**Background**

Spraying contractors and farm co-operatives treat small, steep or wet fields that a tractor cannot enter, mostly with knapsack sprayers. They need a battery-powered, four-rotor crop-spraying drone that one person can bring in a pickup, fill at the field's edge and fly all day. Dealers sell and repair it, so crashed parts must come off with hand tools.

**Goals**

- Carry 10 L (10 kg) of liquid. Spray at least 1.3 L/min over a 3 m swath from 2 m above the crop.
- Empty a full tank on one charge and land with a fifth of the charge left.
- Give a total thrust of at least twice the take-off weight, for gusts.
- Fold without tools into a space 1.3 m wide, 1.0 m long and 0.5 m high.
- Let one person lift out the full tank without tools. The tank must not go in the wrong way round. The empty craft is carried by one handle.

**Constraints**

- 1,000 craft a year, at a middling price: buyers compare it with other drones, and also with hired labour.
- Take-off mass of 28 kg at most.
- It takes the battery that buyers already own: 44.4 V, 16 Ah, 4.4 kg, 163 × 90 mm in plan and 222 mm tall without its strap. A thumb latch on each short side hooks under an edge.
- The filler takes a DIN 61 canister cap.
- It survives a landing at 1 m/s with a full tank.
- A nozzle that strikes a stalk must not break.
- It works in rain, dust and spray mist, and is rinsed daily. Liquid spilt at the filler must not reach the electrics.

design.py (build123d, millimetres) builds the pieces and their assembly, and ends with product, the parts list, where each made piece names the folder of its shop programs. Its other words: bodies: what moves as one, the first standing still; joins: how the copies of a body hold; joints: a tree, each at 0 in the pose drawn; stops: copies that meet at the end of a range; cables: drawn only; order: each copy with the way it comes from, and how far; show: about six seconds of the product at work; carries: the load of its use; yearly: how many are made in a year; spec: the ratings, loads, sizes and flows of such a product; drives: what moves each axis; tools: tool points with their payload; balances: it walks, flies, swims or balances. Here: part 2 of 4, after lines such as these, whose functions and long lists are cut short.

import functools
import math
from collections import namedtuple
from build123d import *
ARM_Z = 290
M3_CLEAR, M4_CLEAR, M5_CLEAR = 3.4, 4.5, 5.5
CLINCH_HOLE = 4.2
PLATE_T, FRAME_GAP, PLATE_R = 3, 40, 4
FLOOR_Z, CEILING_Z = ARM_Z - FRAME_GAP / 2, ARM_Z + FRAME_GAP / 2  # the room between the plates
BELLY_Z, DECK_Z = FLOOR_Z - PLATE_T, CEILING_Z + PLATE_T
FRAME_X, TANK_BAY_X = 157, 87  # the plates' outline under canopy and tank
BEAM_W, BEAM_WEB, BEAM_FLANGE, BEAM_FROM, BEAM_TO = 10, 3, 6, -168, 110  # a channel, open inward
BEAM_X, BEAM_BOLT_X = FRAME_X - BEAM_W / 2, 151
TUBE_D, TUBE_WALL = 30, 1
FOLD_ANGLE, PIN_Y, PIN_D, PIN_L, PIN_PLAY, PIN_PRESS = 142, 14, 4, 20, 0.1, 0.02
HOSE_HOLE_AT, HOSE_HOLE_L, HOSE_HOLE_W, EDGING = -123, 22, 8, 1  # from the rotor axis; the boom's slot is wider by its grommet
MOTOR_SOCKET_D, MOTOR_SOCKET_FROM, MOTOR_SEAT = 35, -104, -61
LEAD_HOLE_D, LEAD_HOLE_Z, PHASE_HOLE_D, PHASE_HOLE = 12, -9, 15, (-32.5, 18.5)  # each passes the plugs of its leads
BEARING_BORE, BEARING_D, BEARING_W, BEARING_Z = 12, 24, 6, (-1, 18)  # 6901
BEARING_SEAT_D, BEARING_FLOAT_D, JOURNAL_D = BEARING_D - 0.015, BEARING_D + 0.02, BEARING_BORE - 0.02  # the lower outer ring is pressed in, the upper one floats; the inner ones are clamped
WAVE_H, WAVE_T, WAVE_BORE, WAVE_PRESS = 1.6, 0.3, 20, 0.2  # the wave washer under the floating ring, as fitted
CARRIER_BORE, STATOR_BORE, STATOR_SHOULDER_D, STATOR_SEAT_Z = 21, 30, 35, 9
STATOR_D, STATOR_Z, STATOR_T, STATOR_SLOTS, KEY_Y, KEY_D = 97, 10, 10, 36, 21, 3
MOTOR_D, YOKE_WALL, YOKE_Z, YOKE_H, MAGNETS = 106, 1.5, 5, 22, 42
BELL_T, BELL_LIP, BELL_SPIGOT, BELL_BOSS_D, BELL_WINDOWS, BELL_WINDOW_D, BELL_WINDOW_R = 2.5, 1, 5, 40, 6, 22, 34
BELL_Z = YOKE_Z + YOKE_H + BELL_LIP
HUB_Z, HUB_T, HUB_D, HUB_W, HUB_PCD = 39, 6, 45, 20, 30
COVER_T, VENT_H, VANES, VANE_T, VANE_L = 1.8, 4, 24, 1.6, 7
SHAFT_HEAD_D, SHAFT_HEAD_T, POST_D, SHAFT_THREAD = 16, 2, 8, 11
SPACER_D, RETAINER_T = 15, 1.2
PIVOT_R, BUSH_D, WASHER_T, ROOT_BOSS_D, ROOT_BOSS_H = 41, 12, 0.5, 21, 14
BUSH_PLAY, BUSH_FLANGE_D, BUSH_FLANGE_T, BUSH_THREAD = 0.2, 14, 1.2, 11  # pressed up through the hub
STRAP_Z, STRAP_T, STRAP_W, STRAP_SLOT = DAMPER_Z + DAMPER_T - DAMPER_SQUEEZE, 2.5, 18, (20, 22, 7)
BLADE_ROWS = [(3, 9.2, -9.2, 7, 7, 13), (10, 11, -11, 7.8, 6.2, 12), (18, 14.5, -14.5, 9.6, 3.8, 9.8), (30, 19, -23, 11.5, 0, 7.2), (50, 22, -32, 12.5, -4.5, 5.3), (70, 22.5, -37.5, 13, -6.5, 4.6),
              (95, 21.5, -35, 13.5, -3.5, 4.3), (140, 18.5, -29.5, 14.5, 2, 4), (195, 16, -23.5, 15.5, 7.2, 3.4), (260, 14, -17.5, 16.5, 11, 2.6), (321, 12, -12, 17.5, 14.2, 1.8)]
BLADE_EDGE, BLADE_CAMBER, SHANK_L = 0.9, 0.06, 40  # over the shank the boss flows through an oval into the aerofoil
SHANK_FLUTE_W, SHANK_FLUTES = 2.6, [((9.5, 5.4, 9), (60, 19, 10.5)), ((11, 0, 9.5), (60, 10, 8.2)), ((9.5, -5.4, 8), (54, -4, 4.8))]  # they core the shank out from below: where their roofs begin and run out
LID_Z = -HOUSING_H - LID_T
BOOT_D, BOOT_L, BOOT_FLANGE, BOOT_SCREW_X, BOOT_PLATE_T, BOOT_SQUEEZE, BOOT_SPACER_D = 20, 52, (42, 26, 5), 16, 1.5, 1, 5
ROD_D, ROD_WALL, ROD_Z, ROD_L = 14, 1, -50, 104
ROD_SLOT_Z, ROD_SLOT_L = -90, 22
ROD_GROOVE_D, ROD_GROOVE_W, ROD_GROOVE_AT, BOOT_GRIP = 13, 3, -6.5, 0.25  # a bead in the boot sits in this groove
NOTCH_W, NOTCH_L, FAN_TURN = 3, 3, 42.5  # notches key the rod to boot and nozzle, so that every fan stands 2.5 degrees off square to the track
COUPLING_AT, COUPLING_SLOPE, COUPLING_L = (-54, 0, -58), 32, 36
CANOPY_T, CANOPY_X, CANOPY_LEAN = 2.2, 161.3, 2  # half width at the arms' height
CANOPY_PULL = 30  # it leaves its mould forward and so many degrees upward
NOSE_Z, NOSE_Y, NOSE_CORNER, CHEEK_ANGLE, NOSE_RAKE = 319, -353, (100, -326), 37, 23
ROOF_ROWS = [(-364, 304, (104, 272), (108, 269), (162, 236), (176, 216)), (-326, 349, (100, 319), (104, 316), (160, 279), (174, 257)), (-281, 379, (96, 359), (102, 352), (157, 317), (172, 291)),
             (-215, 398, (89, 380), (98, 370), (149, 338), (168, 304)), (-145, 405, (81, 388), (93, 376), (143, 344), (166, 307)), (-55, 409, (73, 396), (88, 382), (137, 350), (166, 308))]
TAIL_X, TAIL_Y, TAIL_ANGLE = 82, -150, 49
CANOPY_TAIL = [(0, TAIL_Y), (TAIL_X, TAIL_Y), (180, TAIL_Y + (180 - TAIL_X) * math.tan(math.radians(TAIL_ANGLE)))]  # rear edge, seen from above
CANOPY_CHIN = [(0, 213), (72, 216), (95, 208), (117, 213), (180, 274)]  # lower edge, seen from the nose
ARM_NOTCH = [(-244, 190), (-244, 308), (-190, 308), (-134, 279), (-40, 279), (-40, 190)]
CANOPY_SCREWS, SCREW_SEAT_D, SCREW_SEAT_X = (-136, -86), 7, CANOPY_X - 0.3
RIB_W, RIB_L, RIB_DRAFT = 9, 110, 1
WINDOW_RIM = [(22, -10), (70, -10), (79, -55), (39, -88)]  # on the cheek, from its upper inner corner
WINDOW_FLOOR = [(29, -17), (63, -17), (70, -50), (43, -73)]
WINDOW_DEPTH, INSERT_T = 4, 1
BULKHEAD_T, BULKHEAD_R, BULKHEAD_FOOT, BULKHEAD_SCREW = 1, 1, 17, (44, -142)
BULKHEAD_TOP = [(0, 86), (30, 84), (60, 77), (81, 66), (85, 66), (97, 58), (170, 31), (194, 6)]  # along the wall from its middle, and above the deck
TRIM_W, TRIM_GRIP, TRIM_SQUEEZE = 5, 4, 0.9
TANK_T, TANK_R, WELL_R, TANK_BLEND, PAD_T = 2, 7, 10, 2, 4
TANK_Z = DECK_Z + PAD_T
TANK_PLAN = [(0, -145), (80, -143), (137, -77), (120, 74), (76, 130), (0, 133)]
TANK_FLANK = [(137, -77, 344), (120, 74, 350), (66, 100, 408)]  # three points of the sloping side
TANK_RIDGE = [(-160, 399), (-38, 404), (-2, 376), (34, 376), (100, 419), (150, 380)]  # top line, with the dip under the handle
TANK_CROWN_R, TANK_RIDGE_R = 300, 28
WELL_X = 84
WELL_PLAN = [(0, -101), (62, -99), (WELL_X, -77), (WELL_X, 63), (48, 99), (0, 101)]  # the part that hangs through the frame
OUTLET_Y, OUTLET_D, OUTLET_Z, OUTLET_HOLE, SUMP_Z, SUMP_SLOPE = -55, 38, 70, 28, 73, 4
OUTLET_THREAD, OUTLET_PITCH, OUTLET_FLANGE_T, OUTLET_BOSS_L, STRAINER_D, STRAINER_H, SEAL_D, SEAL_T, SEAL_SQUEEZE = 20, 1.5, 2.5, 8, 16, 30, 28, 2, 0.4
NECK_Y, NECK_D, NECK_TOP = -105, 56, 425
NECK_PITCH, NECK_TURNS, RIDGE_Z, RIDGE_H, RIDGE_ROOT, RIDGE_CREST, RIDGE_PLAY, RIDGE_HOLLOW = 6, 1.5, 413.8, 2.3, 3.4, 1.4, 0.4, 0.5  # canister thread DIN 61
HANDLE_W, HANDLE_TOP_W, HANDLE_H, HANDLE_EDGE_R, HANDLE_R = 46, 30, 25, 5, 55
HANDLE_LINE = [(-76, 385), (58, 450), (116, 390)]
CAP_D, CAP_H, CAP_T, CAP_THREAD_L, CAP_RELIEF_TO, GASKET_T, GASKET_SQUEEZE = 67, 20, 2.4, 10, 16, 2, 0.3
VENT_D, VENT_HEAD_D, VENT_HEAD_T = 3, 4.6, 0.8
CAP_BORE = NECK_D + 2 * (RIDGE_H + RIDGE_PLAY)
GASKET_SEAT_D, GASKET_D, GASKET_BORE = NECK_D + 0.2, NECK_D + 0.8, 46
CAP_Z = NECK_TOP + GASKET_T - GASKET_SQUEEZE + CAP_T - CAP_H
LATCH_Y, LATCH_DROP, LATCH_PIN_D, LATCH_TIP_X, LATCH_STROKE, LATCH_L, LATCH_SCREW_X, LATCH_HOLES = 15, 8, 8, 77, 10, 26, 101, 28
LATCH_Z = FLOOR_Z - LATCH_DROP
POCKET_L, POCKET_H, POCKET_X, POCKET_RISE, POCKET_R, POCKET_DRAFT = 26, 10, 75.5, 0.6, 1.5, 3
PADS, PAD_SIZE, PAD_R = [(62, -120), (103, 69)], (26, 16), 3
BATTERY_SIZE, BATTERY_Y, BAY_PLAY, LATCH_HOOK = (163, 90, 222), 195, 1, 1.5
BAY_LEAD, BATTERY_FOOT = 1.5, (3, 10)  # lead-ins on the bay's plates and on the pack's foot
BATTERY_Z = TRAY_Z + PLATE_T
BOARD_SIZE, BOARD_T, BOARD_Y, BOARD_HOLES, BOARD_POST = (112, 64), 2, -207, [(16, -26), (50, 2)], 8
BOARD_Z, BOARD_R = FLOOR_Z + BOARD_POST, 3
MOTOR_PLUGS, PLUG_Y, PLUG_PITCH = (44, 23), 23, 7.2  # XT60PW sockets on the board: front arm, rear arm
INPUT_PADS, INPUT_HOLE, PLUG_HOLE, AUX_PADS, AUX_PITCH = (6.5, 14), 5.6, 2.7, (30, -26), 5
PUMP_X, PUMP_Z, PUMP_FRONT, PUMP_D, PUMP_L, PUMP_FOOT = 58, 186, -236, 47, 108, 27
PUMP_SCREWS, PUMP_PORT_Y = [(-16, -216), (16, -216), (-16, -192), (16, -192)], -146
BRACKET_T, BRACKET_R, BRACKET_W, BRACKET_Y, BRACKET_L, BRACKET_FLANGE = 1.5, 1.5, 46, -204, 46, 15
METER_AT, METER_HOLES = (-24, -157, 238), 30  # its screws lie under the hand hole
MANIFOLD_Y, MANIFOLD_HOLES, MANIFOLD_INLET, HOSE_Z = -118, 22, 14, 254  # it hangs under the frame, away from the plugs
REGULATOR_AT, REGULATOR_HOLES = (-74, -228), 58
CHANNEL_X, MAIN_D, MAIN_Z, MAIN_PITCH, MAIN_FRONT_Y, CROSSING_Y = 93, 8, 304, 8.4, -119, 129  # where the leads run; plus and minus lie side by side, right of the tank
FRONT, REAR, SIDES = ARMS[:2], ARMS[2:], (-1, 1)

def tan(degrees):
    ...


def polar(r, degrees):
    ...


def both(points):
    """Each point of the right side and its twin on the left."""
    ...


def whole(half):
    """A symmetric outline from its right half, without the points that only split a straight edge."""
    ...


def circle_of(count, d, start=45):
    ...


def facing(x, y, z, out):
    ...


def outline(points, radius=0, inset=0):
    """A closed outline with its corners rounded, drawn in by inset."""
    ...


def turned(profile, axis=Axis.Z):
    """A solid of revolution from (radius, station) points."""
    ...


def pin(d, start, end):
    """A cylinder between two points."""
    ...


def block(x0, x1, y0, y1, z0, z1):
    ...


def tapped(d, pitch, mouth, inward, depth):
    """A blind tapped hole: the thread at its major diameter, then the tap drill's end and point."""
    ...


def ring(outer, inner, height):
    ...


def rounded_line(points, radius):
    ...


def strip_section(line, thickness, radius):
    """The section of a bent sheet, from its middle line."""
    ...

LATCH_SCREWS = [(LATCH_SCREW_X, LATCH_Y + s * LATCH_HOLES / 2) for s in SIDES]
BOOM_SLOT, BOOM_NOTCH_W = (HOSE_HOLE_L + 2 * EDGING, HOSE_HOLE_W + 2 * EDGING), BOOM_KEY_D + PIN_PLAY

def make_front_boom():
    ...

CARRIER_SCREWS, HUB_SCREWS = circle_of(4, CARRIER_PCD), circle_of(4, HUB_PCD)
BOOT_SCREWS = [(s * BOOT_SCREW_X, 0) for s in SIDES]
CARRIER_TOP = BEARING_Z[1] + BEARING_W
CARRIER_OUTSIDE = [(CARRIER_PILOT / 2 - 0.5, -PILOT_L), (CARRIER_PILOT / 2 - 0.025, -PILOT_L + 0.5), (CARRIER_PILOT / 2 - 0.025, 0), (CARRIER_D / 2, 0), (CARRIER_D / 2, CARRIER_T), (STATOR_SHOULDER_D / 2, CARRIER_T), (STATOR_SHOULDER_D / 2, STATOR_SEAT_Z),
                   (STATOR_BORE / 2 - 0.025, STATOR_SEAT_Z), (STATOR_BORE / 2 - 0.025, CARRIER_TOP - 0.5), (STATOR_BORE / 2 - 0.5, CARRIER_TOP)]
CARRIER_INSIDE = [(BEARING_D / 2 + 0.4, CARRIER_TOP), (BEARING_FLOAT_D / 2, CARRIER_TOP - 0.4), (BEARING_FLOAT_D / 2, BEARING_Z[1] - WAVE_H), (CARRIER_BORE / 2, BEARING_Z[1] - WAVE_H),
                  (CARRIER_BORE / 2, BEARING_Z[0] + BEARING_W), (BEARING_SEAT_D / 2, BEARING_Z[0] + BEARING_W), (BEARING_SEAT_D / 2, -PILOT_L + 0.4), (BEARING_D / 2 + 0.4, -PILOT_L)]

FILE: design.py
def make_stator_carrier():
    with BuildPart() as part:
        add(turned(CARRIER_OUTSIDE + CARRIER_INSIDE))
        with Locations(*CARRIER_SCREWS):
            Hole(2)
        with Locations((0, KEY_Y)):
            Hole((KEY_D - PIN_PRESS) / 2)
    return part.part


SPIGOT_R = MOTOR_D / 2 - YOKE_WALL - 0.04
BELL_TOP = [(BELL_BOSS_D / 2 - 0.5, HUB_Z), (BELL_BOSS_D / 2, HUB_Z - 0.5), (BELL_BOSS_D / 2, BELL_Z), (MOTOR_D / 2, BELL_Z)]
BELL_RIM = [(MOTOR_D / 2, BELL_Z - BELL_LIP), (SPIGOT_R, BELL_Z - BELL_LIP), (SPIGOT_R, BELL_Z - BELL_SPIGOT + 0.4), (SPIGOT_R - 0.4, BELL_Z - BELL_SPIGOT)]
BELL_UNDER = [(SPIGOT_R - 2, BELL_Z - BELL_SPIGOT), (SPIGOT_R - 2, BELL_Z - BELL_T), (SPACER_D / 2, BELL_Z - BELL_T), (SPACER_D / 2, CARRIER_TOP)]
BELL_BORE = [(BEARING_BORE / 2, CARRIER_TOP), (BEARING_BORE / 2, HUB_Z - SHAFT_HEAD_T - 0.4), (BEARING_BORE / 2 + 0.4, HUB_Z - SHAFT_HEAD_T), (SHAFT_HEAD_D / 2 + 0.25, HUB_Z - SHAFT_HEAD_T), (SHAFT_HEAD_D / 2 + 0.25, HUB_Z)]
BELL_HOLES = circle_of(BELL_WINDOWS, 2 * BELL_WINDOW_R, 0)


def make_rotor_bell():
    with BuildPart() as part:
        add(turned(BELL_TOP + BELL_RIM + BELL_UNDER + BELL_BORE))
        with Locations(*BELL_HOLES):
            Hole(BELL_WINDOW_D / 2)
        with Locations(*HUB_SCREWS):
            Hole(2)
    return part.part


SHAFT_FOOT, POST_TOP = BEARING_Z[0] + 0.3, STRAP_Z + STRAP_T + 0.5
SHAFT_LOWER = [(BEARING_BORE / 2 - 0.5, SHAFT_FOOT), (JOURNAL_D / 2, SHAFT_FOOT + 0.5), (JOURNAL_D / 2, CARRIER_TOP + 0.5), (BEARING_BORE / 2 + 0.02, CARRIER_TOP + 1), (BEARING_BORE / 2 + 0.02, HUB_Z - SHAFT_HEAD_T), (SHAFT_HEAD_D / 2, HUB_Z - SHAFT_HEAD_T)]
SHAFT_UPPER = [(SHAFT_HEAD_D / 2, HUB_Z - 0.1), (POST_D / 2 - 0.02, HUB_Z - 0.1), (POST_D / 2 - 0.02, POST_TOP - 0.5), (POST_D / 2 - 0.5, POST_TOP)]


def make_rotor_shaft():
    """Its head holds the bell down against the thrust; the post above centres hub and strap."""
    with BuildPart() as part:
        add(turned([(0, SHAFT_FOOT), *SHAFT_LOWER, *SHAFT_UPPER, (0, POST_TOP)]))
        add(tapped(5, 0.8, (0, 0, SHAFT_FOOT), (0, 0, 1), SHAFT_THREAD), mode=Mode.SUBTRACT)
    return part.part


SPACER_BORE, SPACER_L = BEARING_BORE + 0.1, BEARING_Z[1] - BEARING_Z[0] - BEARING_W


def make_bearing_spacer():
    return ring(SPACER_D, SPACER_BORE, SPACER_L)


COVER_EAVE = BELL_Z + VENT_H
COVER_UNDER = [(MOTOR_D / 2 - 0.1, COVER_EAVE), (HUB_D / 2 + 1, HUB_Z - COVER_T), (BELL_BOSS_D / 2 + 0.2, HUB_Z - COVER_T)]


def make_motor_cover():
    """A rain cap whose vanes fling the cooling air out."""
    with BuildPart() as part:
        add(turned([*COVER_UNDER, (BELL_BOSS_D / 2 + 0.15, HUB_Z), (HUB_D / 2 + 1, HUB_Z), (MOTOR_D / 2 - 1, COVER_EAVE + COVER_T + 0.2), (MOTOR_D / 2 - 0.2, COVER_EAVE + 1.2)]))
        for k in range(VANES):
            with BuildSketch(Plane.XY.offset(BELL_Z).rotated((0, 0, 360 * k / VANES))):
                with Locations((MOTOR_D / 2 - 0.6 - VANE_L / 2, 0)):
                    Rectangle(VANE_L, VANE_T)
            extrude(amount=VENT_H + 1.4, taper=-1.5)
    return part.part


PIVOTS = [(s * PIVOT_R, 0) for s in SIDES]


def make_hub():
    with BuildPart() as part:
        with BuildSketch() as plan:
            SlotCenterToCenter(2 * PIVOT_R, HUB_W)
            Circle(HUB_D / 2)
            fillet([v for v in plan.vertices() if abs(abs(v.Y) - HUB_W / 2) < 0.01 and abs(v.X) < HUB_D / 2], 9)
        extrude(amount=HUB_T)
        for d, points in ((POST_D, [(0, 0)]), (M4_CLEAR, HUB_SCREWS), (BUSH_D, PIVOTS)):
            with Locations(*points):
                Hole(d / 2)
    return part.part


def make_hub_strap():
    with BuildPart() as part:
        with BuildSketch():
            SlotCenterToCenter(2 * PIVOT_R, STRAP_W)
            Circle(POST_D / 2 + 0.15, mode=Mode.SUBTRACT)
            with Locations(*PIVOTS):
                Circle(M5_CLEAR / 2, mode=Mode.SUBTRACT)
            with Locations(*((s * STRAP_SLOT[0], 0) for s in SIDES)):
                SlotOverall(*STRAP_SLOT[1:], mode=Mode.SUBTRACT)
        extrude(amount=STRAP_T)
    return part.part


BUSH_L, BUSH_SEAT_R, BUSH_R = STRAP_Z - HUB_Z, (BUSH_D + 0.03) / 2, (BUSH_D - BUSH_PLAY) / 2  # the bolt draws the strap down solid on the bush
BUSH_OUTSIDE = [(BUSH_R - 0.4, BUSH_L), (BUSH_R, BUSH_L - 0.4), (BUSH_R, HUB_T), (BUSH_SEAT_R, HUB_T - 0.5), (BUSH_SEAT_R, 0), (BUSH_FLANGE_D / 2, 0), (BUSH_FLANGE_D / 2, -BUSH_FLANGE_T)]


def make_blade_bush():
    """0 at the hub's underside."""
    with BuildPart() as part:
        add(turned([(0, BUSH_L), *BUSH_OUTSIDE, (0, -BUSH_FLANGE_T)]))
        add(tapped(5, 0.8, (0, 0, BUSH_L), (0, 0, -1), BUSH_THREAD), mode=Mode.SUBTRACT)
    return part.part


def blade_stations(count=26):
    """Rows on smooth curves through the given ones, closer together toward the root."""
    rates = [[(v - u) / (b[0] - a[0]) for u, v in zip(a, b)] for a, b in zip(BLADE_ROWS, BLADE_ROWS[1:])]
    slopes = [rates[0], *([2 * p * q / (p + q) if p * q > 0 else 0 for p, q in zip(a, b)] for a, b in zip(rates, rates[1:])), rates[-1]]
    for i in range(count):
        f = i / (count - 1)
        x = BLADE_ROWS[0][0] + (BLADE_ROWS[-1][0] - BLADE_ROWS[0][0]) * (0.25 * f + 0.75 * f * f)
        k = max(n for n, row in enumerate(BLADE_ROWS[:-1]) if row[0] <= x)
        h = BLADE_ROWS[k + 1][0] - BLADE_ROWS[k][0]
        t = (x - BLADE_ROWS[k][0]) / h
        yield [(1 + 2 * t) * (1 - t) ** 2 * a + t * (1 - t) ** 2 * h * p + t * t * (3 - 2 * t) * b + t * t * (t - 1) * h * q for a, b, p, q in zip(BLADE_ROWS[k], BLADE_ROWS[k + 1], slopes[k], slopes[k + 1])]


def camber_line(row, hand, side=0):
    """From leading to trailing edge: on the blade's back (1), on its face (-1) or between them (0)."""
    x, lead, trail, lead_z, trail_z, thickness = row
    points, foil = [], math.sin(math.pi / 2 * min(x / SHANK_L, 1)) ** 2
    for f in (0, 0.03, 0.1, 0.22, 0.4, 0.6, 0.8, 0.94, 1):
        swell = foil * 2.6 * math.sqrt(f) * (1 - f) + (1 - foil) * 2 * math.sqrt(f * (1 - f))
        z = lead_z + (trail_z - lead_z) * f + 4 * foil * BLADE_CAMBER * (lead - trail) * f * (1 - f) + side * (BLADE_EDGE + (thickness - BLADE_EDGE) * swell) / 2
        points.append(Vector(x, hand * (lead + (trail - lead) * f), z))
    return Edge.make_spline(points, parameters=[0, 0.05, 0.13, 0.25, 0.42, 0.61, 0.8, 0.93, 1])


def shank_flutes(hand):
    with BuildPart() as part:
        for start, end in ([Vector(x, hand * y, z) for x, y, z in flute] for flute in SHANK_FLUTES):
            run = end - start
            with BuildSketch(Plane(start, run, run.cross(Vector(0, 0, 1)).cross(run))):
                SlotCenterPoint((run.length / 2, 0), (run.length, 0), SHANK_FLUTE_W)
            extrude(amount=-ROOT_BOSS_H, taper=-2)
            fillet(min(part.faces(Select.LAST), key=lambda face: (face.center() - (start + end) / 2).length).edges(), 1)
    return part.part


def blade(hand):
    sections = []
    for row in blade_stations():
        face, back = (camber_line(row, hand, side) for side in SIDES)
        sections.append(Face(Wire([back, Edge.make_line(back @ 1, face @ 1), face, Edge.make_line(face @ 0, back @ 0)])))
    r, waist = ROOT_BOSS_D / 2, ROOT_BOSS_H / 2
    with BuildPart() as part:
        loft(sections)
        add(turned([(0, 0), (r - 0.25, 0), (r, waist), (r - 0.25, ROOT_BOSS_H), (0, ROOT_BOSS_H)]).rotate(Axis.Z, 180))
        add(shank_flutes(hand), mode=Mode.SUBTRACT)
        Hole(BUSH_D / 2)
    return part.part


def make_ccw_blade():
    return blade(1)


def make_cw_blade():
    return blade(-1)


# ================================================================ nozzle mounts
BOOT_SEAT, BOOT_BORE_R, BEAD_R = ROD_Z - LID_Z, ROD_D / 2 - BOOT_GRIP, ROD_GROOVE_D / 2 - BOOT_GRIP
BOOT_BEAD = [(r, BOOT_SEAT + ROD_GROOVE_AT + ROD_GROOVE_W * share) for r, share in ((BOOT_BORE_R, 1), (BEAD_R, 0.8), (BEAD_R, 0.2), (BOOT_BORE_R, 0))]


def make_nozzle_boot():
    """Hangs from z = 0; it lets the rod swing aside when it is struck."""
    length, width, thickness = BOOT_FLANGE
    with BuildPart() as part:
        with BuildSketch():
            RectangleRounded(length, width, 8)
        extrude(amount=-thickness)
        add(turned([(0, 0), (BOOT_D / 2, 0), (BOOT_D / 2 - 0.5, -BOOT_L), (0, -BOOT_L)]))
        add(turned([(0, 0), (5.2, 0), (5, BOOT_SEAT), (BOOT_BORE_R, BOOT_SEAT), *BOOT_BEAD, (BOOT_BORE_R, -BOOT_L), (0, -BOOT_L)]), mode=Mode.SUBTRACT)
        add(block(ROD_D / 2 - 1.8, ROD_D / 2, -NOTCH_W / 2, NOTCH_W / 2, BOOT_SEAT - NOTCH_L + 0.5, BOOT_SEAT))
        with Locations(*BOOT_SCREWS):
            Hole(BOOT_SPACER_D / 2)
    return part.part


def make_boot_plate():
    with BuildPart() as part:
        with BuildSketch():
            RectangleRounded(*BOOT_FLANGE[:2], 8)
            Circle(BOOT_D / 2 + 0.25, mode=Mode.SUBTRACT)
            with Locations(*BOOT_SCREWS):
                Circle(M3_CLEAR / 2, mode=Mode.SUBTRACT)
        extrude(amount=BOOT_PLATE_T)
    return part.part


ROD_NOTCHES = [(0, -NOTCH_L), *((s * FAN_TURN, -ROD_L) for s in SIDES)]  # heading and lower edge


def make_nozzle_rod():
    """Hangs from z = 0; the hose goes in through the slot."""
    with BuildPart() as part:
        with BuildSketch():
            Circle(ROD_D / 2)
            Circle(ROD_D / 2 - ROD_WALL, mode=Mode.SUBTRACT)
        extrude(amount=-ROD_L)
        add(Pos(0, 0, ROD_GROOVE_AT) * ring(ROD_D, ROD_GROOVE_D, ROD_GROOVE_W), mode=Mode.SUBTRACT)
        with BuildSketch(Plane.YZ):
            with Locations((0, ROD_SLOT_Z - ROD_Z)):
                SlotOverall(ROD_SLOT_L, HOSE_HOLE_W, rotation=90)
        extrude(amount=-ROD_D, mode=Mode.SUBTRACT)
        for turn, z in ROD_NOTCHES:
            add(Rot(0, 0, turn) * block(0, ROD_D, -NOTCH_W / 2, NOTCH_W / 2, z, z + NOTCH_L), mode=Mode.SUBTRACT)
    return part.part


# ================================================================ canopy
def cheek_plane(side=1):
    """On the flat cheek, from its upper inner corner: x runs outward, y up the rake."""
    along, down = Vector(*polar(1, CHEEK_ANGLE), 0), Vector(0, tan(NOSE_RAKE), -1)
    normal, corner = down.cross(along).normalized() * -1, Vector(*NOSE_CORNER, NOSE_Z)
    normal = normal if normal.Y < 0 else -normal
    flip = lambda v: Vector(side * v.X, v.Y, v.Z)
    return Plane(flip(corner), x_dir=flip(along), z_dir=flip(normal) * side)


def roof_section(row, wall):
    y, crown, *marks = row
    squeeze, back, drop = 1 - wall / 300, 0.4 * wall, 1.05 * wall
    right = [(x * squeeze, z - drop) for x, z in marks]
    right.append((right[-1][0], 60))
    left = [(-x, z) for x, z in right]
    with BuildSketch(Plane.XZ.offset(-y - back)) as section:
        with BuildLine():
            ThreePointArc(left[0], (0, crown - drop), right[0])
            Polyline(*right, *reversed(left))
        make_face()
    return section.sketch


@functools.cache
def canopy_body(wall=0):
    """The solid under the canopy's outer face or, with wall, under its inner one."""
    x, y = NOSE_CORNER
    rake, inset, rise = Vector(0, tan(NOSE_RAKE), -1), wall / math.cos(math.radians(NOSE_RAKE)), 130
    with BuildSketch() as nose:
        with BuildLine():
            far = Vector(x, y) + Vector(*polar(140, CHEEK_ANGLE))
            ThreePointArc((-x, y), (0, NOSE_Y), (x, y))
            Polyline((x, y), far, (far.X, 100), (-far.X, 100), (-far.X, far.Y), (-x, y))
        make_face()
        if wall:
            offset(amount=-inset, kind=Kind.INTERSECTION)
    flank = [(CANOPY_X - wall - (z - ARM_Z) * tan(CANOPY_LEAN), z) for z in (100, 440)]
    with BuildPart() as part:
        loft([roof_section(row, wall) for row in ROOF_ROWS])
        extrude(Pos(Vector(0, 0, NOSE_Z) - rake * rise) * nose.sketch, amount=3 * rise * rake.length, dir=rake.normalized(), mode=Mode.INTERSECT)
        extrude(Plane.XZ * outline(whole(flank)), amount=400, mode=Mode.INTERSECT)
        for side in SIDES:
            plane, grow = cheek_plane(side), 0.3 * wall
            lip = [(a + (a - c) / 4, b + (b - d) / 4) for (a, b), (c, d) in zip(WINDOW_RIM, WINDOW_FLOOR)]
            loft([plane.offset(side * (h - wall)) * outline(points, 0, -grow) for h, points in ((WINDOW_DEPTH / 4, lip), (-WINDOW_DEPTH, WINDOW_FLOOR))], ruled=True, mode=Mode.SUBTRACT)
    return part.part


@functools.cache
def canopy_extent():
    """All that lies ahead of the canopy's rear edge and above its lower one."""
    with BuildPart() as part:
        extrude(outline(whole([*CANOPY_TAIL, (CANOPY_TAIL[-1][0], -600)])), amount=600)
        extrude(Plane.XZ * outline(whole([*CANOPY_CHIN, (CANOPY_CHIN[-1][0], 600)])), amount=600, mode=Mode.INTERSECT)
        extrude(Plane.YZ * outline(ARM_NOTCH), amount=200, both=True, mode=Mode.SUBTRACT)
    return part.part


@functools.cache
def canopy_pads():
    """Ribs that seat on the side beams, drawn out along the pull."""
    far = RIB_W / 2 + RIB_L * tan(RIB_DRAFT)
    with BuildPart() as part:
        for side in SIDES:
            with BuildSketch(Plane.YZ.offset(side * (BEAM_X + BEAM_W / 2))):
                with Locations(*(Location((y, ARM_Z), 180 - CANOPY_PULL) for y in CANOPY_SCREWS)):
                    Circle(RIB_W / 2)
                    Polygon((0, -RIB_W / 2), (RIB_L, -far), (RIB_L, far), (0, RIB_W / 2), align=None)
            extrude(amount=side * 3)
        add(canopy_body(CANOPY_T / 2), mode=Mode.INTERSECT)
    return part.part


def canopy_screw_cuts():
    return [pin(d, (s * x, y, ARM_Z), (s * (CANOPY_X + 5), y, ARM_Z)) for s in SIDES for y in CANOPY_SCREWS for d, x in ((M3_CLEAR, BEAM_X), (SCREW_SEAT_D, SCREW_SEAT_X))]


def make_canopy():
    with BuildPart() as part:
        add(canopy_body())
        add(canopy_extent(), mode=Mode.INTERSECT)
        add(canopy_body(CANOPY_T), mode=Mode.SUBTRACT)
        add(canopy_pads())
        add(canopy_screw_cuts(), mode=Mode.SUBTRACT)
    return part.part


def make_corner_insert():
    with BuildPart() as part:
        extrude(outline(WINDOW_FLOOR, 1.5, 0.4), amount=INSERT_T)
    return part.part


BULKHEAD_X, BULKHEAD_Y = TAIL_X + TRIM_W / 2 * tan(TAIL_ANGLE / 2), TAIL_Y - TRIM_W / 2  # where its wings begin
BULKHEAD_FOOT_X = BULKHEAD_SCREW[0] + 8


def bulkhead_line(station):
    """In plan, out to a station on each side."""
    dx, dy = polar(station - BULKHEAD_X, TAIL_ANGLE)
    right = [(BULKHEAD_X, BULKHEAD_Y), (BULKHEAD_X + dx, BULKHEAD_Y + dy)]
    return [*((-x, y) for x, y in reversed(right)), *right]


def under_bulkhead_top(inset=0):
    """All that lies within its edge, in the middle and on both wings."""
    corner, end, lap = BULKHEAD_X, BULKHEAD_TOP[-1][0], 1.5
    face = outline(whole([*BULKHEAD_TOP, (end, -2 * TRIM_GRIP), (0, -2 * TRIM_GRIP)]), 0, inset)
    with BuildPart() as part:
        for side, first, last in ((0, -corner - lap, corner + lap), (1, corner - lap, end), (-1, -end, lap - corner)):
            place = Pos(side * corner, BULKHEAD_Y, DECK_Z) * Rot(0, 0, side * TAIL_ANGLE) * Pos(-side * corner, 0, 0) * Plane.XZ.location
            extrude(place * (face & outline([(first, -end), (last, -end), (last, end), (first, end)])), amount=TRIM_W, both=True)
    return part.part


def make_bulkhead():
    """Its foot lies under the tank's shoulder."""
    bend, z = BULKHEAD_R + BULKHEAD_T, DECK_Z + BULKHEAD_T / 2
    with BuildPart() as part:
        extrude(Pos(0, 0, DECK_Z) * strip_section(bulkhead_line(BULKHEAD_TOP[-1][0]), BULKHEAD_T, BULKHEAD_R), amount=100, dir=(0, 0, 1))
        add(under_bulkhead_top(), mode=Mode.INTERSECT)
        add(block(-BULKHEAD_FOOT_X - BULKHEAD_T, BULKHEAD_FOOT_X + BULKHEAD_T, BULKHEAD_Y - 1, BULKHEAD_Y + 1, DECK_Z, DECK_Z + bend + BULKHEAD_T), mode=Mode.SUBTRACT)
        extrude(Plane.YZ * strip_section([(BULKHEAD_Y, z + 2 * bend), (BULKHEAD_Y, z), (BULKHEAD_Y + BULKHEAD_FOOT, z)], BULKHEAD_T, BULKHEAD_R), amount=BULKHEAD_FOOT_X, both=True)
        add([pin(CLINCH_HOLE, (x, y, DECK_Z), (x, y, DECK_Z + bend)) for x, y in both([BULKHEAD_SCREW])], mode=Mode.SUBTRACT)
    return part.part


# ================================================================ tank
POCKET_Z = LATCH_Z + (POCKET_H - LATCH_PIN_D) / 2 - POCKET_RISE  # the tank can rise by no more than that


def latch_pocket(wall):
    """Opens along z from its floor."""
    with BuildPart() as part:
        with BuildSketch(Plane.XY.offset(-wall)):
            SlotOverall(POCKET_L + 2 * wall, POCKET_H + 2 * wall)
        extrude(amount=WELL_X - POCKET_X + TANK_T + 1, taper=-POCKET_DRAFT)
        fillet(part.faces().sort_by(Axis.Z)[0].edges(), POCKET_R + wall)
    return part.part


@functools.cache
def tank_body(wall=0):
    """The tank as one solid or, with wall, the room inside it."""
    axis_z = TANK_RIDGE[0][1] - TANK_CROWN_R
    ridge = rounded_line(TANK_RIDGE, TANK_RIDGE_R)
    if wall:
        ridge = min((ridge.offset_2d(wall, side=side, closed=False) for side in (Side.LEFT, Side.RIGHT)), key=lambda w: w.center().Y)
    a, b = ridge @ 0, ridge @ 1
    crown = Face(Wire([*ridge.edges(), *Wire.make_polygon([b, (b.X, axis_z), (a.X, axis_z), a], close=False).edges()]))
    with BuildPart() as shoulder:
        revolve((Plane.YZ * crown).rotate(Axis((0, 0, axis_z), (0, 1, 0)), -60), Axis((0, 0, axis_z), (0, 1, 0)), 120)
        extrude(Pos(0, 0, TANK_Z + wall) * outline(whole(TANK_PLAN), 0, wall), amount=150, mode=Mode.INTERSECT)
        for p, q, r in ([Vector(s * x, y, z) for x, y, z in TANK_FLANK] for s in SIDES):
            normal = (q - p).cross(r - p)
            split(bisect_by=Plane(p, z_dir=normal * normal.Z).offset(-wall), keep=Keep.BOTTOM)
        fillet(creases(shoulder.part), TANK_R - wall)
    with BuildPart() as well:
        extrude(Pos(0, 0, SUMP_Z - 10) * outline(whole(WELL_PLAN), 0, wall), amount=TANK_Z + 25 - SUMP_Z)
        for s in SIDES:
            split(bisect_by=Plane((0, OUTLET_Y, SUMP_Z), z_dir=(-s * tan(SUMP_SLOPE), -tan(SUMP_SLOPE / 4), 1)).offset(wall), keep=Keep.TOP)
        fillet([e for e in creases(well.part) if e.center().Z < TANK_Z], WELL_R - wall)
    with BuildPart() as handle:
        path = Plane.YZ * rounded_line(HANDLE_LINE, HANDLE_R)
        with BuildSketch(Plane(path @ 0, x_dir=(-1, 0, 0), z_dir=path % 0)):
            add(outline(whole([(0, HANDLE_H / 2), (HANDLE_TOP_W / 2, HANDLE_H / 2 - 0.5), (HANDLE_W / 2, 0.8 - HANDLE_H / 2), (0, -HANDLE_H / 2)]), HANDLE_EDGE_R - wall, wall))
        sweep(path=path)
    with BuildPart() as part:
        add(shoulder.part)
        add(well.part)
        add(handle.part)
        add(pin(NECK_D - 2 * wall, (0, NECK_Y, NECK_TOP - 45), (0, NECK_Y, NECK_TOP + wall)))
        fillet(creases(part.part, hollow=True), TANK_BLEND + wall)
        r = OUTLET_D / 2 - wall * tan(22.5)
        add(Pos(0, OUTLET_Y, OUTLET_Z + wall) * turned([(0, 0), (r, 0), (r + 12, 12), (0, 12)]))
        for s in SIDES:
            add(Plane((s * POCKET_X, LATCH_Y, POCKET_Z), (0, 1, 0), (s, 0, 0)).location * latch_pocket(wall), mode=Mode.SUBTRACT)
    return part.part


def creases(solid, hollow=False):
    """The edges at which faces meet at more than a few degrees; if asked, only those in a hollow."""
    faces_at, found = {}, []
    for face in solid.faces():
        for edge in face.edges():
            faces_at.setdefault(edge, []).append(face)
    for edge, faces in faces_at.items():
        normals = [face.normal_at(edge @ 0.5) for face in faces]
        if len(faces) == 2 and normals[0].get_angle(normals[1]) > 10:
            if not hollow or faces[0].distance_to(edge @ 0.5 - (normals[1] - normals[0] * normals[1].dot(normals[0])).normalized() * 0.2) > 0.1:
                found.append(edge)
    return found


def thread_ridge(root_d, outward, z, turns=NECK_TURNS):
    """The ridge of a right-handed canister thread, which begins at z on the +y side."""
    root, flank = root_d / 2, (RIDGE_ROOT - RIDGE_CREST) / 2
    foot, crest = root - outward * RIDGE_H / 2, root + outward * RIDGE_H
    section = [(foot, (RIDGE_ROOT + flank) / 2), (crest, RIDGE_CREST / 2), (crest, -RIDGE_CREST / 2), (foot, -(RIDGE_ROOT + flank) / 2)]
    with BuildPart() as part:
        with BuildLine() as path:
            Helix(NECK_PITCH, turns * NECK_PITCH, root)
        sweep(Plane.XZ * outline(section), path.wire(), is_frenet=True)
    return part.part.rotate(Axis.Z, 90).translate((0, 0, z))


def neck_thread(sunk=0):
    return Pos(0, NECK_Y, 0) * thread_ridge(NECK_D - 2 * sunk, 1, RIDGE_Z)


def make_tank():
    with BuildPart() as part:
        add(tank_body())
        add(neck_thread())
        add(tank_body(TANK_T), mode=Mode.SUBTRACT)
        add(neck_thread(TANK_T + RIDGE_H - RIDGE_HOLLOW), mode=Mode.SUBTRACT)
        add(pin(OUTLET_HOLE, (0, OUTLET_Y, OUTLET_Z - 1), (0, OUTLET_Y, OUTLET_Z + 5)), mode=Mode.SUBTRACT)
    return part.part


CAP_CREST_R, CAP_ROOF = CAP_BORE / 2 - RIDGE_H, CAP_H - CAP_T
CAP_SEAT = [(GASKET_SEAT_D / 2, CAP_RELIEF_TO), (GASKET_SEAT_D / 2, CAP_ROOF), (VENT_D / 2 + 0.05, CAP_ROOF), (VENT_D / 2, CAP_H - VENT_HEAD_T)]
CAP_RIDGE_Z = RIDGE_Z - CAP_Z - (RIDGE_ROOT + RIDGE_CREST) / 2 + RIDGE_PLAY * (RIDGE_ROOT - RIDGE_CREST) / 2 / RIDGE_H - 0.03  # flank to flank under the neck's


def cap_moulding(room):
    return turned([(CAP_D / 2 - 2, CAP_H), (CAP_D / 2 - 0.5, CAP_H - 1.5), (CAP_D / 2, 0), *room, *CAP_SEAT, (VENT_HEAD_D / 2, CAP_H - VENT_HEAD_T), (VENT_HEAD_D / 2 + 0.05, CAP_H)])


def make_filler_cap():
    """Its thread is cut, and runs out into a relief under the gasket's seat."""
    with BuildPart() as ridge:
        add(thread_ridge(CAP_BORE, -1, CAP_RIDGE_Z - NECK_PITCH, 3))
        add(upright(CAP_D, 0, CAP_THREAD_L), mode=Mode.INTERSECT)
    with BuildPart() as part:
        add(cap_moulding([(CAP_BORE / 2, 0), (CAP_BORE / 2, CAP_RELIEF_TO)]))
        add(ridge.part)
    return part.part


def make_cap_gasket():
    return ring(GASKET_D, GASKET_BORE, GASKET_T)


def make_tank_pad():
    with BuildPart() as part:
        with BuildSketch():
            RectangleRounded(*PAD_SIZE, PAD_R)
        extrude(amount=PAD_T)
    return part.part

def make_power_board():
    with BuildPart() as part:
        with BuildSketch():
            RectangleRounded(*BOARD_SIZE, BOARD_R)
            for d, points in ((3.2, BOARD_HOLES), (INPUT_HOLE, [INPUT_PADS]), (PLUG_HOLE, [(x + s * PLUG_PITCH / 2, PLUG_Y) for x in MOTOR_PLUGS for s in SIDES])):
                with Locations(*both(points)):
                    Circle(d / 2, mode=Mode.SUBTRACT)
        extrude(amount=BOARD_T)
    return part.part


# ================================================================ bought parts
def hexagon(across_flats, z0, z1):
    with BuildPart() as part:
        with BuildSketch(Plane.XY.offset(z0)):
            RegularPolygon(across_flats / 2, 6, major_radius=False)
        extrude(amount=z1 - z0)
    return part.part


def case(length, width, height, radius=3, edge=1):
    """A box with round corners, standing on z = 0."""
    with BuildPart() as part:
        with BuildSketch():
            RectangleRounded(length, width, radius)
        extrude(amount=height)
        chamfer(part.faces().sort_by(Axis.Z)[-1].edges(), edge)
    return part.part


def unit(solids, cuts=()):
    with BuildPart() as part:
        for solid in solids:
            add(solid)
        for cut in cuts:
            add(cut, mode=Mode.SUBTRACT)
    return part.part


def upright(d, z0, z1, x=0, y=0):
    return pin(d, (x, y, z0), (x, y, z1))


def cap_screw(d, length):
    """ISO 4762"""
    head, key = {3: (5.5, 2.5), 4: (7, 3), 5: (8.5, 4)}[d]
    return unit([turned([(0, -length), (0.4 * d, -length), (d / 2, 0.1 * d - length), (d / 2, 0), (head / 2, 0), (head / 2, 0.9 * d), (head / 2 - 0.1 * d, d), (0, d)])], [hexagon(key, 0.45 * d, d)])


def button_screw(d, length):
    """ISO 7380"""
    head, key = {3: (5.7, 2), 4: (7.6, 2.5), 5: (9.5, 3)}[d]
    return unit([turned([(0, -length), (0.4 * d, -length), (d / 2, 0.1 * d - length), (d / 2, 0), (head / 2, 0), (head / 2, 0.08 * d), (0.42 * head, 0.3 * d), (0.24 * head, 0.55 * d), (0, 0.55 * d)])], [hexagon(key, 0.22 * d, d)])


FLANGE_D = {3: 6.9, 4: 9.4}


def flange_screw(d, length):
    """ISO 7380-2: a button head on its own washer."""
    return unit([button_screw(d, length), upright(FLANGE_D[d], 0, 0.2 * d)])


def make_lock_nut():
    return unit([hexagon(5.5, 0, 2.4), upright(5.2, 2.4, 4)], [upright(3, 0, 4)])


def make_clinch_nut():
    return unit([upright(6.3, 0, 1.5), upright(CLINCH_HOLE, -0.9, 0)], [upright(3, -1, 2)])


STUD_L = {3: 8, 4: 10}


def standoff(length):
    """M3, tapped through."""
    return unit([hexagon(5.5, 0, length)], [upright(3, 0, length)])


def stud_post(d, length):
    """Hanging from z = 0 by its stud, tapped at its foot."""
    return unit([hexagon({3: 5.5, 4: 7}[d], -length, 0), upright(d, 0, STUD_L[d])], [upright(d, -length, STUD_L[d] - length)])


def dowel(d, length):
    return turned([(0, 0), (0.4 * d, 0), (d / 2, 0.1 * d), (d / 2, length - 0.1 * d), (0.4 * d, length), (0, length)])


def make_wave_washer():
    """Three waves, drawn into the ring that they press."""
    steps, rise = 24, WAVE_H + WAVE_PRESS - WAVE_T
    heights = [rise * (1 + math.cos(3 * 2 * math.pi * k / steps)) / 2 for k in range(steps + 1)]
    sections = [Rot(0, 0, 360 * k / steps) * Plane.XZ.location * outline([(WAVE_BORE / 2, z), (BEARING_D / 2 - 0.2, z), (BEARING_D / 2 - 0.2, z + WAVE_T), (WAVE_BORE / 2, z + WAVE_T)]) for k, z in enumerate(heights)]
    with BuildPart() as part:
        for half in (sections[:steps // 2 + 1], sections[steps // 2:]):
            loft(half, ruled=True)
    return part.part


def make_stator():
    """36 wound teeth on a hub with six round holes."""
    slot_r = STATOR_D / 2 - 12
    with BuildPart() as part:
        with BuildSketch(Plane.XY.offset(STATOR_Z)):
            Circle(slot_r)
            with PolarLocations(STATOR_D / 2 - 0.8, STATOR_SLOTS):
                Rectangle(1.4, 6.6)
        with BuildSketch(Plane.XY.offset(STATOR_Z - 2.5)) as coils:
            with PolarLocations(slot_r + 5, STATOR_SLOTS):
                Rectangle(11.4, 5.2)
        extrude(amount=STATOR_T, to_extrude=part.pending_faces[:STATOR_SLOTS + 1])
        extrude(coils.sketch, amount=STATOR_T + 5)
        add(upright(STATOR_BORE + 18, STATOR_SEAT_Z, STATOR_Z + STATOR_T))
        with Locations(*circle_of(6, 60, 0)):
            Hole(4.5)
        Hole(STATOR_BORE / 2)
        with Locations((0, KEY_Y)):
            Hole((KEY_D + PIN_PLAY) / 2)
    return part.part


def make_magnet_ring():
    """42 magnets bonded into a steel yoke."""
    with BuildPart() as part:
        add(Pos(0, 0, YOKE_Z) * ring(MOTOR_D, MOTOR_D - 2 * YOKE_WALL, YOKE_H))
        add(Pos(0, 0, YOKE_Z + 2) * ring(MOTOR_D, MOTOR_D - 1, 0.8), mode=Mode.SUBTRACT)
        with BuildSketch(Plane.XY.offset(STATOR_Z - 1)):
            with PolarLocations(STATOR_D / 2 + 2.1, MAGNETS):
                Rectangle(3.2, 6)
        extrude(amount=STATOR_T + 2)
    return part.part


CONTROLLER_SIZE, CONTROLLER_AT, PLUG_GRIP = (60, 35, 12), (6, -6), 0.02
CONTROLLER_BACK, CONTROLLER_PORT_Z = CONTROLLER_AT[0] - CONTROLLER_SIZE[0] / 2, CONTROLLER_SIZE[2] / 2
BULLET_Y, SIGNAL_PORT_Y, PHASE_PORT_X, PLUG_IN, PLUG_OUT, PHASE_PLUG_L = 4, -12, 22, 7, 7, 14


def keyed_peg(d, start, end):
    """Along x, with a flat."""
    return unit([pin(d, (start, 0, 0), (end, 0, 0))], [block(start, end, -d, d, 0.35 * d, d)])


def make_speed_controller():
    """Sockets for supply and signal face the boom; the motor's is on a lug at its side."""
    (x, y), (length, width, height), back, z = CONTROLLER_AT, CONTROLLER_SIZE, CONTROLLER_BACK, CONTROLLER_PORT_Z
    return unit([Pos(x, y, 0) * case(*CONTROLLER_SIZE), block(PHASE_PORT_X, x + length / 2 - 3, y + width / 2 - 3, PHASE_HOLE[1] + 5.5, 0, height - 1)],
                [*(upright(3, 0, 7, a) for a, _ in BOOT_SCREWS), *(pin(4, (back, s * BULLET_Y, z), (back + PLUG_IN, s * BULLET_Y, z)) for s in SIDES),
                 Pos(back, SIGNAL_PORT_Y, z) * keyed_peg(4, 0, PLUG_IN), Pos(PHASE_PORT_X, PHASE_HOLE[1], z) * keyed_peg(8, 0, PLUG_IN)])


def make_supply_plug():
    return turned([(0, -PLUG_OUT), (2.75, -PLUG_OUT), (2.75, 0), (2 + PLUG_GRIP / 2, 0), (2 + PLUG_GRIP / 2, PLUG_IN - 0.5), (1.5, PLUG_IN), (0, PLUG_IN)], Axis.X)


def make_signal_plug():
    return unit([keyed_peg(5.5, -PLUG_OUT, 0), keyed_peg(4 + PLUG_GRIP, 0, PLUG_IN)])


def make_phase_plug():
    return unit([keyed_peg(11, -PHASE_PLUG_L, 0), keyed_peg(8 + PLUG_GRIP, 0, PLUG_IN)])


VALVE_Z, NOZZLE_L, NOZZLE_CAP_H, NOZZLE_INLET = -16, 46, 22, 14
CARTRIDGE_D, COLLET_L, NOZZLE_RING = 9.2, 6, (6, 2)  # the O-ring is squeezed 20% between hose and port
NOZZLE_LUG_X, NOZZLE_LUG_Y, NOZZLE_LUG_Z = 11, 5, 13


def make_nozzle_body():
    """Its slit, keyed socket clamps the rod, over a push-in port for the hose; the boss at the side holds the anti-drip diaphragm."""
    x, y, z = NOZZLE_LUG_X, NOZZLE_LUG_Y, NOZZLE_LUG_Z
    knob = turned([(0, 9.5), (8.4, 9.5), (8.4, -11), (14, -11), (14, -22), (7.5, -24), (7, -35), (0, -35)], Axis.X).rotate(Axis.X, 90)
    key = block(ROD_D / 2 - ROD_WALL, ROD_D, 0.05 - NOTCH_W / 2, NOTCH_W / 2 - 0.05, 0, NOTCH_L - 0.5)
    grips = [Pos(0, 0, VALVE_Z) * Rot(60 * k + 30, 0, 0) * block(-21, -12, 13, 15.5, -1.5, 1.5) for k in range(6)]
    return unit([turned([(0, 20), (8.5, 20), (8.5, 0), (10, 0), (10, -2), (7.5, -2), (7.5, -28), (9, -28), (9, -NOZZLE_L), (0, -NOZZLE_L)]), Pos(0, 0, VALVE_Z) * knob, *grips,
                 block(6, x + 3.5, -y, y, z - 4, z + 4), pin(3, (-12, 0, 3 - NOZZLE_L), (12, 0, 3 - NOZZLE_L))],
                [upright(ROD_D, 0, 20) - key, upright(CARTRIDGE_D, -COLLET_L - 2.6, 0), upright(6, -NOZZLE_INLET, 0), upright(4, -NOZZLE_L, 0), block(0, 2 * x, -0.5, 0.5, NOTCH_L, 20), pin(M3_CLEAR, (x, 0, z), (x, y, z)), pin(3, (x, -y, z), (x, 0, z))])


def make_nozzle_collet():
    """Its teeth bite the hose; pressing its collar lets go."""
    return turned([(3.1, 2.5), (5.5, 2.5), (5.5, 1.2), (CARTRIDGE_D / 2, 1.2), (CARTRIDGE_D / 2, -COLLET_L), (2.8, -COLLET_L + 0.5), (3.1, -COLLET_L + 2)])


def make_nozzle_cap():
    """Hangs from its rim at z = 0."""
    wings = Plane.YZ * outline(whole([(0, -3), (18, -3), (18, -15), (10, -NOZZLE_CAP_H + 1), (0, -NOZZLE_CAP_H + 1)]))
    ribs = [upright(2, -13, -1, *polar(14.5, turn + 30 * k)) for turn in (0, 180) for k in (-1, 0, 1)]
    bayonet = [Rot(0, 0, turn) * cut for turn in (0, 180) for cut in (block(5, 15, -1.5, 6, -4.5, -1.5), block(5, 11.5, 3, 6, -4.5, 0))]
    return unit([turned([(0, 0), (14.5, 0), (14.5, -13), (11, -NOZZLE_CAP_H), (0, -NOZZLE_CAP_H)]), Pos(-1.25, 0, 0) * Solid.extrude(wings.face(), (2.5, 0, 0)), *ribs],
                [upright(18, -6, 0), upright(15, -9, 0), upright(11, -NOZZLE_CAP_H, 0), *bayonet])


def make_nozzle_tip():
    return unit([upright(15, -9, -6), upright(11, -NOZZLE_CAP_H - 2, -9)], [upright(4, -NOZZLE_CAP_H + 1, 0), upright(0.7, -NOZZLE_CAP_H - 2, 0), block(-6, 6, -0.5, 0.5, -NOZZLE_CAP_H - 2, -NOZZLE_CAP_H - 0.5)])


def make_hose_coupling():
    half = COUPLING_L / 2 - 3
    return turned([(3, -half), (6, -half), (6, -4), (4.5, -2), (4.5, 2), (6, 4), (6, half), (3, half)])


def make_coupling_collet():
    return ring(12, 6, 3)


PUMP_HEAD_L, PUMP_END = 36, PUMP_FRONT + PUMP_L


def make_pump_case():
    """Motor ahead, eccentric and diaphragm head behind; 0 on its axis."""
    head = Plane.XZ.offset(-PUMP_END).location * case(50, 50, PUMP_HEAD_L, 12)
    vents = [Rot(0, a, 0) * block(-0.8, 0.8, PUMP_FRONT, PUMP_FRONT + 1.5, 7, 19) for a in (-40, 0, 40)]
    return unit([pin(PUMP_D, (0, PUMP_FRONT, 0), (0, PUMP_END - 2, 0)), head, block(-22, 22, BRACKET_Y - 19, BRACKET_Y + 19, 12, PUMP_FOOT),
                 upright(13, 0, 27, 0, PUMP_PORT_Y), pin(14, (0, PUMP_PORT_Y, 0), (-30, PUMP_PORT_Y, 0))],
                [*vents, pin(5.2, (0, PUMP_FRONT, 0), (0, PUMP_END - 10, 0)), pin(30, (0, PUMP_FRONT + 14, 0), (0, PUMP_FRONT + 62, 0)), pin(20, (0, PUMP_END - 32, 0), (0, PUMP_END - 18, 0)),
                 *(upright(3, PUMP_FOOT - 8, PUMP_FOOT, x, y) for x, y in PUMP_SCREWS)])


def make_pump_rotor():
    return unit([pin(5, (0, PUMP_FRONT, 0), (0, PUMP_END - 11, 0)), pin(29, (0, PUMP_FRONT + 14.2, 0), (0, PUMP_FRONT + 61.8, 0)), pin(14, (0, PUMP_END - 30, 2), (0, PUMP_END - 20, 2))])


METER_L, UNIT_THREAD = 52, 8


def make_flow_meter():
    top = BELLY_Z - METER_AT[2]
    return unit([pin(14, (-METER_L / 2, 0, 0), (METER_L / 2, 0, 0)), Pos(0, 0, -12) * case(40, 30, top + 12, 6)], [upright(3, top - UNIT_THREAD, top, s * METER_HOLES / 2) for s in SIDES])


MANIFOLD_X, MANIFOLD_PORT_Y, MANIFOLD_H = 22, 6, 23


def make_manifold():
    """Stands on z = 0, with its inlet on top and two outlets each side."""
    z = BELLY_Z - HOSE_Z
    return unit([case(34, 24, z + 6), upright(MANIFOLD_INLET, z, MANIFOLD_H), *(pin(10, (-MANIFOLD_X, s * MANIFOLD_PORT_Y, z), (MANIFOLD_X, s * MANIFOLD_PORT_Y, z)) for s in SIDES)],
                [upright(3, 0, UNIT_THREAD, s * MANIFOLD_HOLES / 2) for s in SIDES])


OUTLET_FACE = -OUTLET_FLANGE_T - SEAL_T + SEAL_SQUEEZE  # the elbow's flange, below the sump at z = 0
OUTLET_DROP, OUTLET_REACH, OUTLET_TOP, STRAINER_SHANK = 11.5, 26, OUTLET_BOSS_L - OUTLET_FLANGE_T - 1, 3


def make_outlet_boss():
    """Its flange and collar melt into the tank; its turned underside takes the seal."""
    return unit([upright(OUTLET_D - 2, -OUTLET_FLANGE_T, 0), upright(OUTLET_HOLE, 0, OUTLET_BOSS_L - OUTLET_FLANGE_T)], [upright(OUTLET_THREAD, -OUTLET_FLANGE_T, OUTLET_BOSS_L)])


def make_tank_outlet():
    """Screwed in from below, with the strainer on it; its elbow swivels."""
    return unit([upright(OUTLET_THREAD, OUTLET_FACE, OUTLET_TOP), hexagon(SEAL_D + 2, OUTLET_FACE - 3, OUTLET_FACE), upright(20, -OUTLET_DROP - 5, OUTLET_FACE), pin(11.6, (0, 0, -OUTLET_DROP), (0, -OUTLET_REACH, -OUTLET_DROP))],
                [upright(STRAINER_D - 2, OUTLET_TOP - STRAINER_SHANK, OUTLET_TOP), upright(STRAINER_D - 5, -OUTLET_DROP - 3, OUTLET_TOP), pin(5.8, (0, 0, -OUTLET_DROP), (0, -OUTLET_REACH, -OUTLET_DROP))])


def make_tank_strainer():
    """A thimble that stands in the outlet and comes out with it."""
    foot, top = OUTLET_TOP - STRAINER_SHANK, OUTLET_TOP + STRAINER_H
    return unit([upright(STRAINER_D - 2, foot, OUTLET_TOP), upright(STRAINER_D, OUTLET_TOP, top)],
                [upright(STRAINER_D - 5, foot, top - 2), *(Rot(0, 0, turn) * block(-STRAINER_D, STRAINER_D, -1.5, 1.5, OUTLET_TOP + 1, top - 3) for turn in (0, 60, 120))])


LATCH_FLANGE_T, LATCH_COLLAR = 3, (93, 98)


def make_latch_body():
    """On the pin's axis, with x as in the frame; its spring and rest catch lie inside."""
    front, back = TANK_BAY_X, TANK_BAY_X + LATCH_L
    return unit([block(front, back, -8, 8, -7, LATCH_DROP), Pos(LATCH_SCREW_X, 0, LATCH_DROP - LATCH_FLANGE_T) * case(14, LATCH_HOLES + 10, LATCH_FLANGE_T, 3, 0.3)],
                [pin(LATCH_PIN_D + 0.1, (front, 0, 0), (back, 0, 0)), pin(11.4, (LATCH_COLLAR[0], 0, 0), (LATCH_COLLAR[1] + LATCH_STROKE, 0, 0)), *(upright(M3_CLEAR, 0, LATCH_DROP, x, y - LATCH_Y) for x, y in LATCH_SCREWS)])


def make_latch_pin():
    r, (a, b), knob = LATCH_PIN_D / 2, LATCH_COLLAR, TANK_BAY_X + LATCH_L + 0.5
    return turned([(0, LATCH_TIP_X), (r - 0.6, LATCH_TIP_X), (r, LATCH_TIP_X + 0.6), (r, a), (5.5, a), (5.5, b), (r, b), (r, knob), (5, knob), (5, knob + 7), (9, knob + 10), (9, knob + 13), (7, knob + 15), (0, knob + 15)], Axis.X)


def make_vent_valve():
    """Snaps into the cap, flush with its top at z = 0; its bill lets air in and no liquid out."""
    head, stem = VENT_HEAD_D / 2 - 0.1, VENT_D / 2 + 0.1
    return turned([(0.8, 0), (head, 0), (head, -VENT_HEAD_T), (stem, -VENT_HEAD_T), (stem, -CAP_T), (head, -CAP_T), (stem, -CAP_T - 1.5), (0.8, -CAP_T - 5), (0, -CAP_T - 5), (0, -CAP_T - 4), (0.8, -CAP_T)])


def grommet(hole, bore):
    """For a panel from z = 0 to 3."""
    r, lip = hole / 2, hole / 2 + 1
    return turned([(bore / 2, -1.5), (lip - 0.8, -1.5), (lip, 0), (r, 0), (r, PLATE_T), (lip, PLATE_T), (lip - 0.8, PLATE_T + 1.5), (bore / 2, PLATE_T + 1.5)])


def make_hose_grommet():
    """Lines the slot in the boom's underside."""
    with BuildPart() as part:
        with BuildSketch():
            SlotOverall(*(size + 2 * EDGING for size in BOOM_SLOT))
            SlotOverall(HOSE_HOLE_L, HOSE_HOLE_W, mode=Mode.SUBTRACT)
        extrude(amount=-TUBE_D)
        add(facing(-HOSE_HOLE_L, 0, 0, (1, 0, 0)) * ring(TUBE_D + 2 * EDGING, TUBE_D - 2 * (TUBE_WALL + EDGING), 2 * HOSE_HOLE_L), mode=Mode.INTERSECT)
        add(Pos(MOTOR_SEAT - HOSE_HOLE_AT, 0, 0) * make_front_boom(), mode=Mode.SUBTRACT)
    return part.part


def make_canopy_seal():
    """Grips the bulkhead's edge, and is drawn into the canopy that squeezes it."""
    with BuildPart() as part:
        extrude(Pos(0, 0, DECK_Z) * strip_section(bulkhead_line(BULKHEAD_TOP[-1][0] + 10), TRIM_W, BULKHEAD_R / 2), amount=100, dir=(0, 0, 1))
        add(canopy_body(CANOPY_T - TRIM_SQUEEZE), mode=Mode.INTERSECT)
        add([under_bulkhead_top(TRIM_GRIP), make_bulkhead()], mode=Mode.SUBTRACT)
    return part.part


CLIP_DROP = CEILING_Z - MAIN_Z


def cable_clip(ys):
    """Sticks to a ceiling at z = 0; its leads run along x."""
    ends = [((-4, y, -CLIP_DROP), (4, y, -CLIP_DROP)) for y in ys]
    return unit([block(-5, 5, ys[0] - 4, ys[-1] + 4, -1, 0), *(pin(MAIN_D + 2.4, *run) for run in ends)], [*(pin(MAIN_D - 0.1, *run) for run in ends), *(block(-4, 4, y - 2.8, y + 2.8, -2 * CLIP_DROP, -CLIP_DROP) for y in ys)])


def make_pump_regulator():
    return unit([case(34, 47, 24), case(14, REGULATOR_HOLES + 12, 3, 3, 0.4)], [upright(M3_CLEAR, 0, 3, 0, s * REGULATOR_HOLES / 2) for s in SIDES])


def module(length, width, height, ports):
    """A cased module with keyed sockets in its rear face."""
    return unit([case(length, width, height)], [block(x - 3, x + 3, width / 2 - 1, width / 2, height / 2 - 2, height / 2 + 2) for x in ports])


FLIGHT_SIZE, FLIGHT_PORTS = (72, 46, 18), (-28, -20, -12, -4, 4, 12, 20, 28)
MODULE_SIZE, RECEIVER_SIZE, ANTENNA_D, ANTENNA_H = (34, 50, 14), (44, 22, 12), 46, 12


def make_flight_controller():
    return module(*FLIGHT_SIZE, FLIGHT_PORTS)


def make_power_module():
    return module(*MODULE_SIZE, (0,))


def make_bus_hub():
    return module(*MODULE_SIZE, (-9, 0, 9))


def make_radio_receiver():
    return module(*RECEIVER_SIZE, (0,))


def make_satellite_receiver():
    return turned([(0, 0), (ANTENNA_D / 2, 0), (ANTENNA_D / 2, 7), (ANTENNA_D / 2 - 6, ANTENNA_H), (0, ANTENNA_H)])


def make_battery():
    """With its ribbed carrying strap, end caps, charge lamps, key and two thumb latches."""
    (length, width, height), (taper, foot) = BATTERY_SIZE, BATTERY_FOOT
    end, catch, barb = length / 2, CEILING_Z - BATTERY_Z, BAY_PLAY + LATCH_HOOK
    latch = [(end - 2, catch - 45), (end, catch - 45), (end, catch - 8), (end + barb, catch - 1), (end + barb, catch), (end, catch), (end, catch + 20), (end - 2, catch + 20)]
    with BuildPart() as part:
        with BuildSketch(mode=Mode.PRIVATE) as pack:
            RectangleRounded(length, width, 8)
        with BuildSketch(mode=Mode.PRIVATE) as sole:
            RectangleRounded(length - 2 * taper, width - 2 * taper, 8 - taper)
        extrude(Pos(0, 0, foot) * pack.sketch, amount=height - 16 - foot)
        loft([sole.sketch, Pos(0, 0, foot) * pack.sketch])
        with BuildSketch(Plane.XY.offset(height)) as cap:
            RectangleRounded(length - 22, width - 26, 6)
        loft([Pos(0, 0, height - 16) * pack.sketch, cap.sketch])
        with BuildSketch(Plane.XZ):
            with BuildLine():
                ThreePointArc((-48, height - 1), (0, height + 26), (48, height - 1))
                ThreePointArc((-40, height - 1), (0, height + 21), (40, height - 1))
                for s in SIDES:
                    Line((s * 48, height - 1), (s * 40, height - 1))
            make_face()
        extrude(amount=11, both=True)
        back = Edge.make_three_point_arc((-48, 0, height - 1), (0, 0, height + 26), (48, 0, height - 1))
        add([pin(2.4, back @ (k / 16) - (0, 11, 0), back @ (k / 16) + (0, 11, 0)) for k in range(3, 14)], mode=Mode.SUBTRACT)
        for s in SIDES:
            add(block(s * 56 - 7, s * 56 + 7, -14, 14, height - 1, height + 4))
            add(block(-68, 68, s * width / 2 - 1, s * width / 2 + 1, 14, height - 42), mode=Mode.SUBTRACT)
            add(block(s * end - 5, s * end + 5, -9, 9, catch - 44, catch + 21), mode=Mode.SUBTRACT)
            extrude(Plane.XZ * outline([(s * x, z) for x, z in latch]), amount=8, both=True)
        add([upright(4, height - 0.6, height, x, 22) for x in (-18, -6, 6, 18)] + [upright(11, height - 1, height, -46, 22)], mode=Mode.SUBTRACT)
    return part.part


INLET_Y, INLET_H, PLUG_H, POLE_X = 10, 26, 20, 6.5
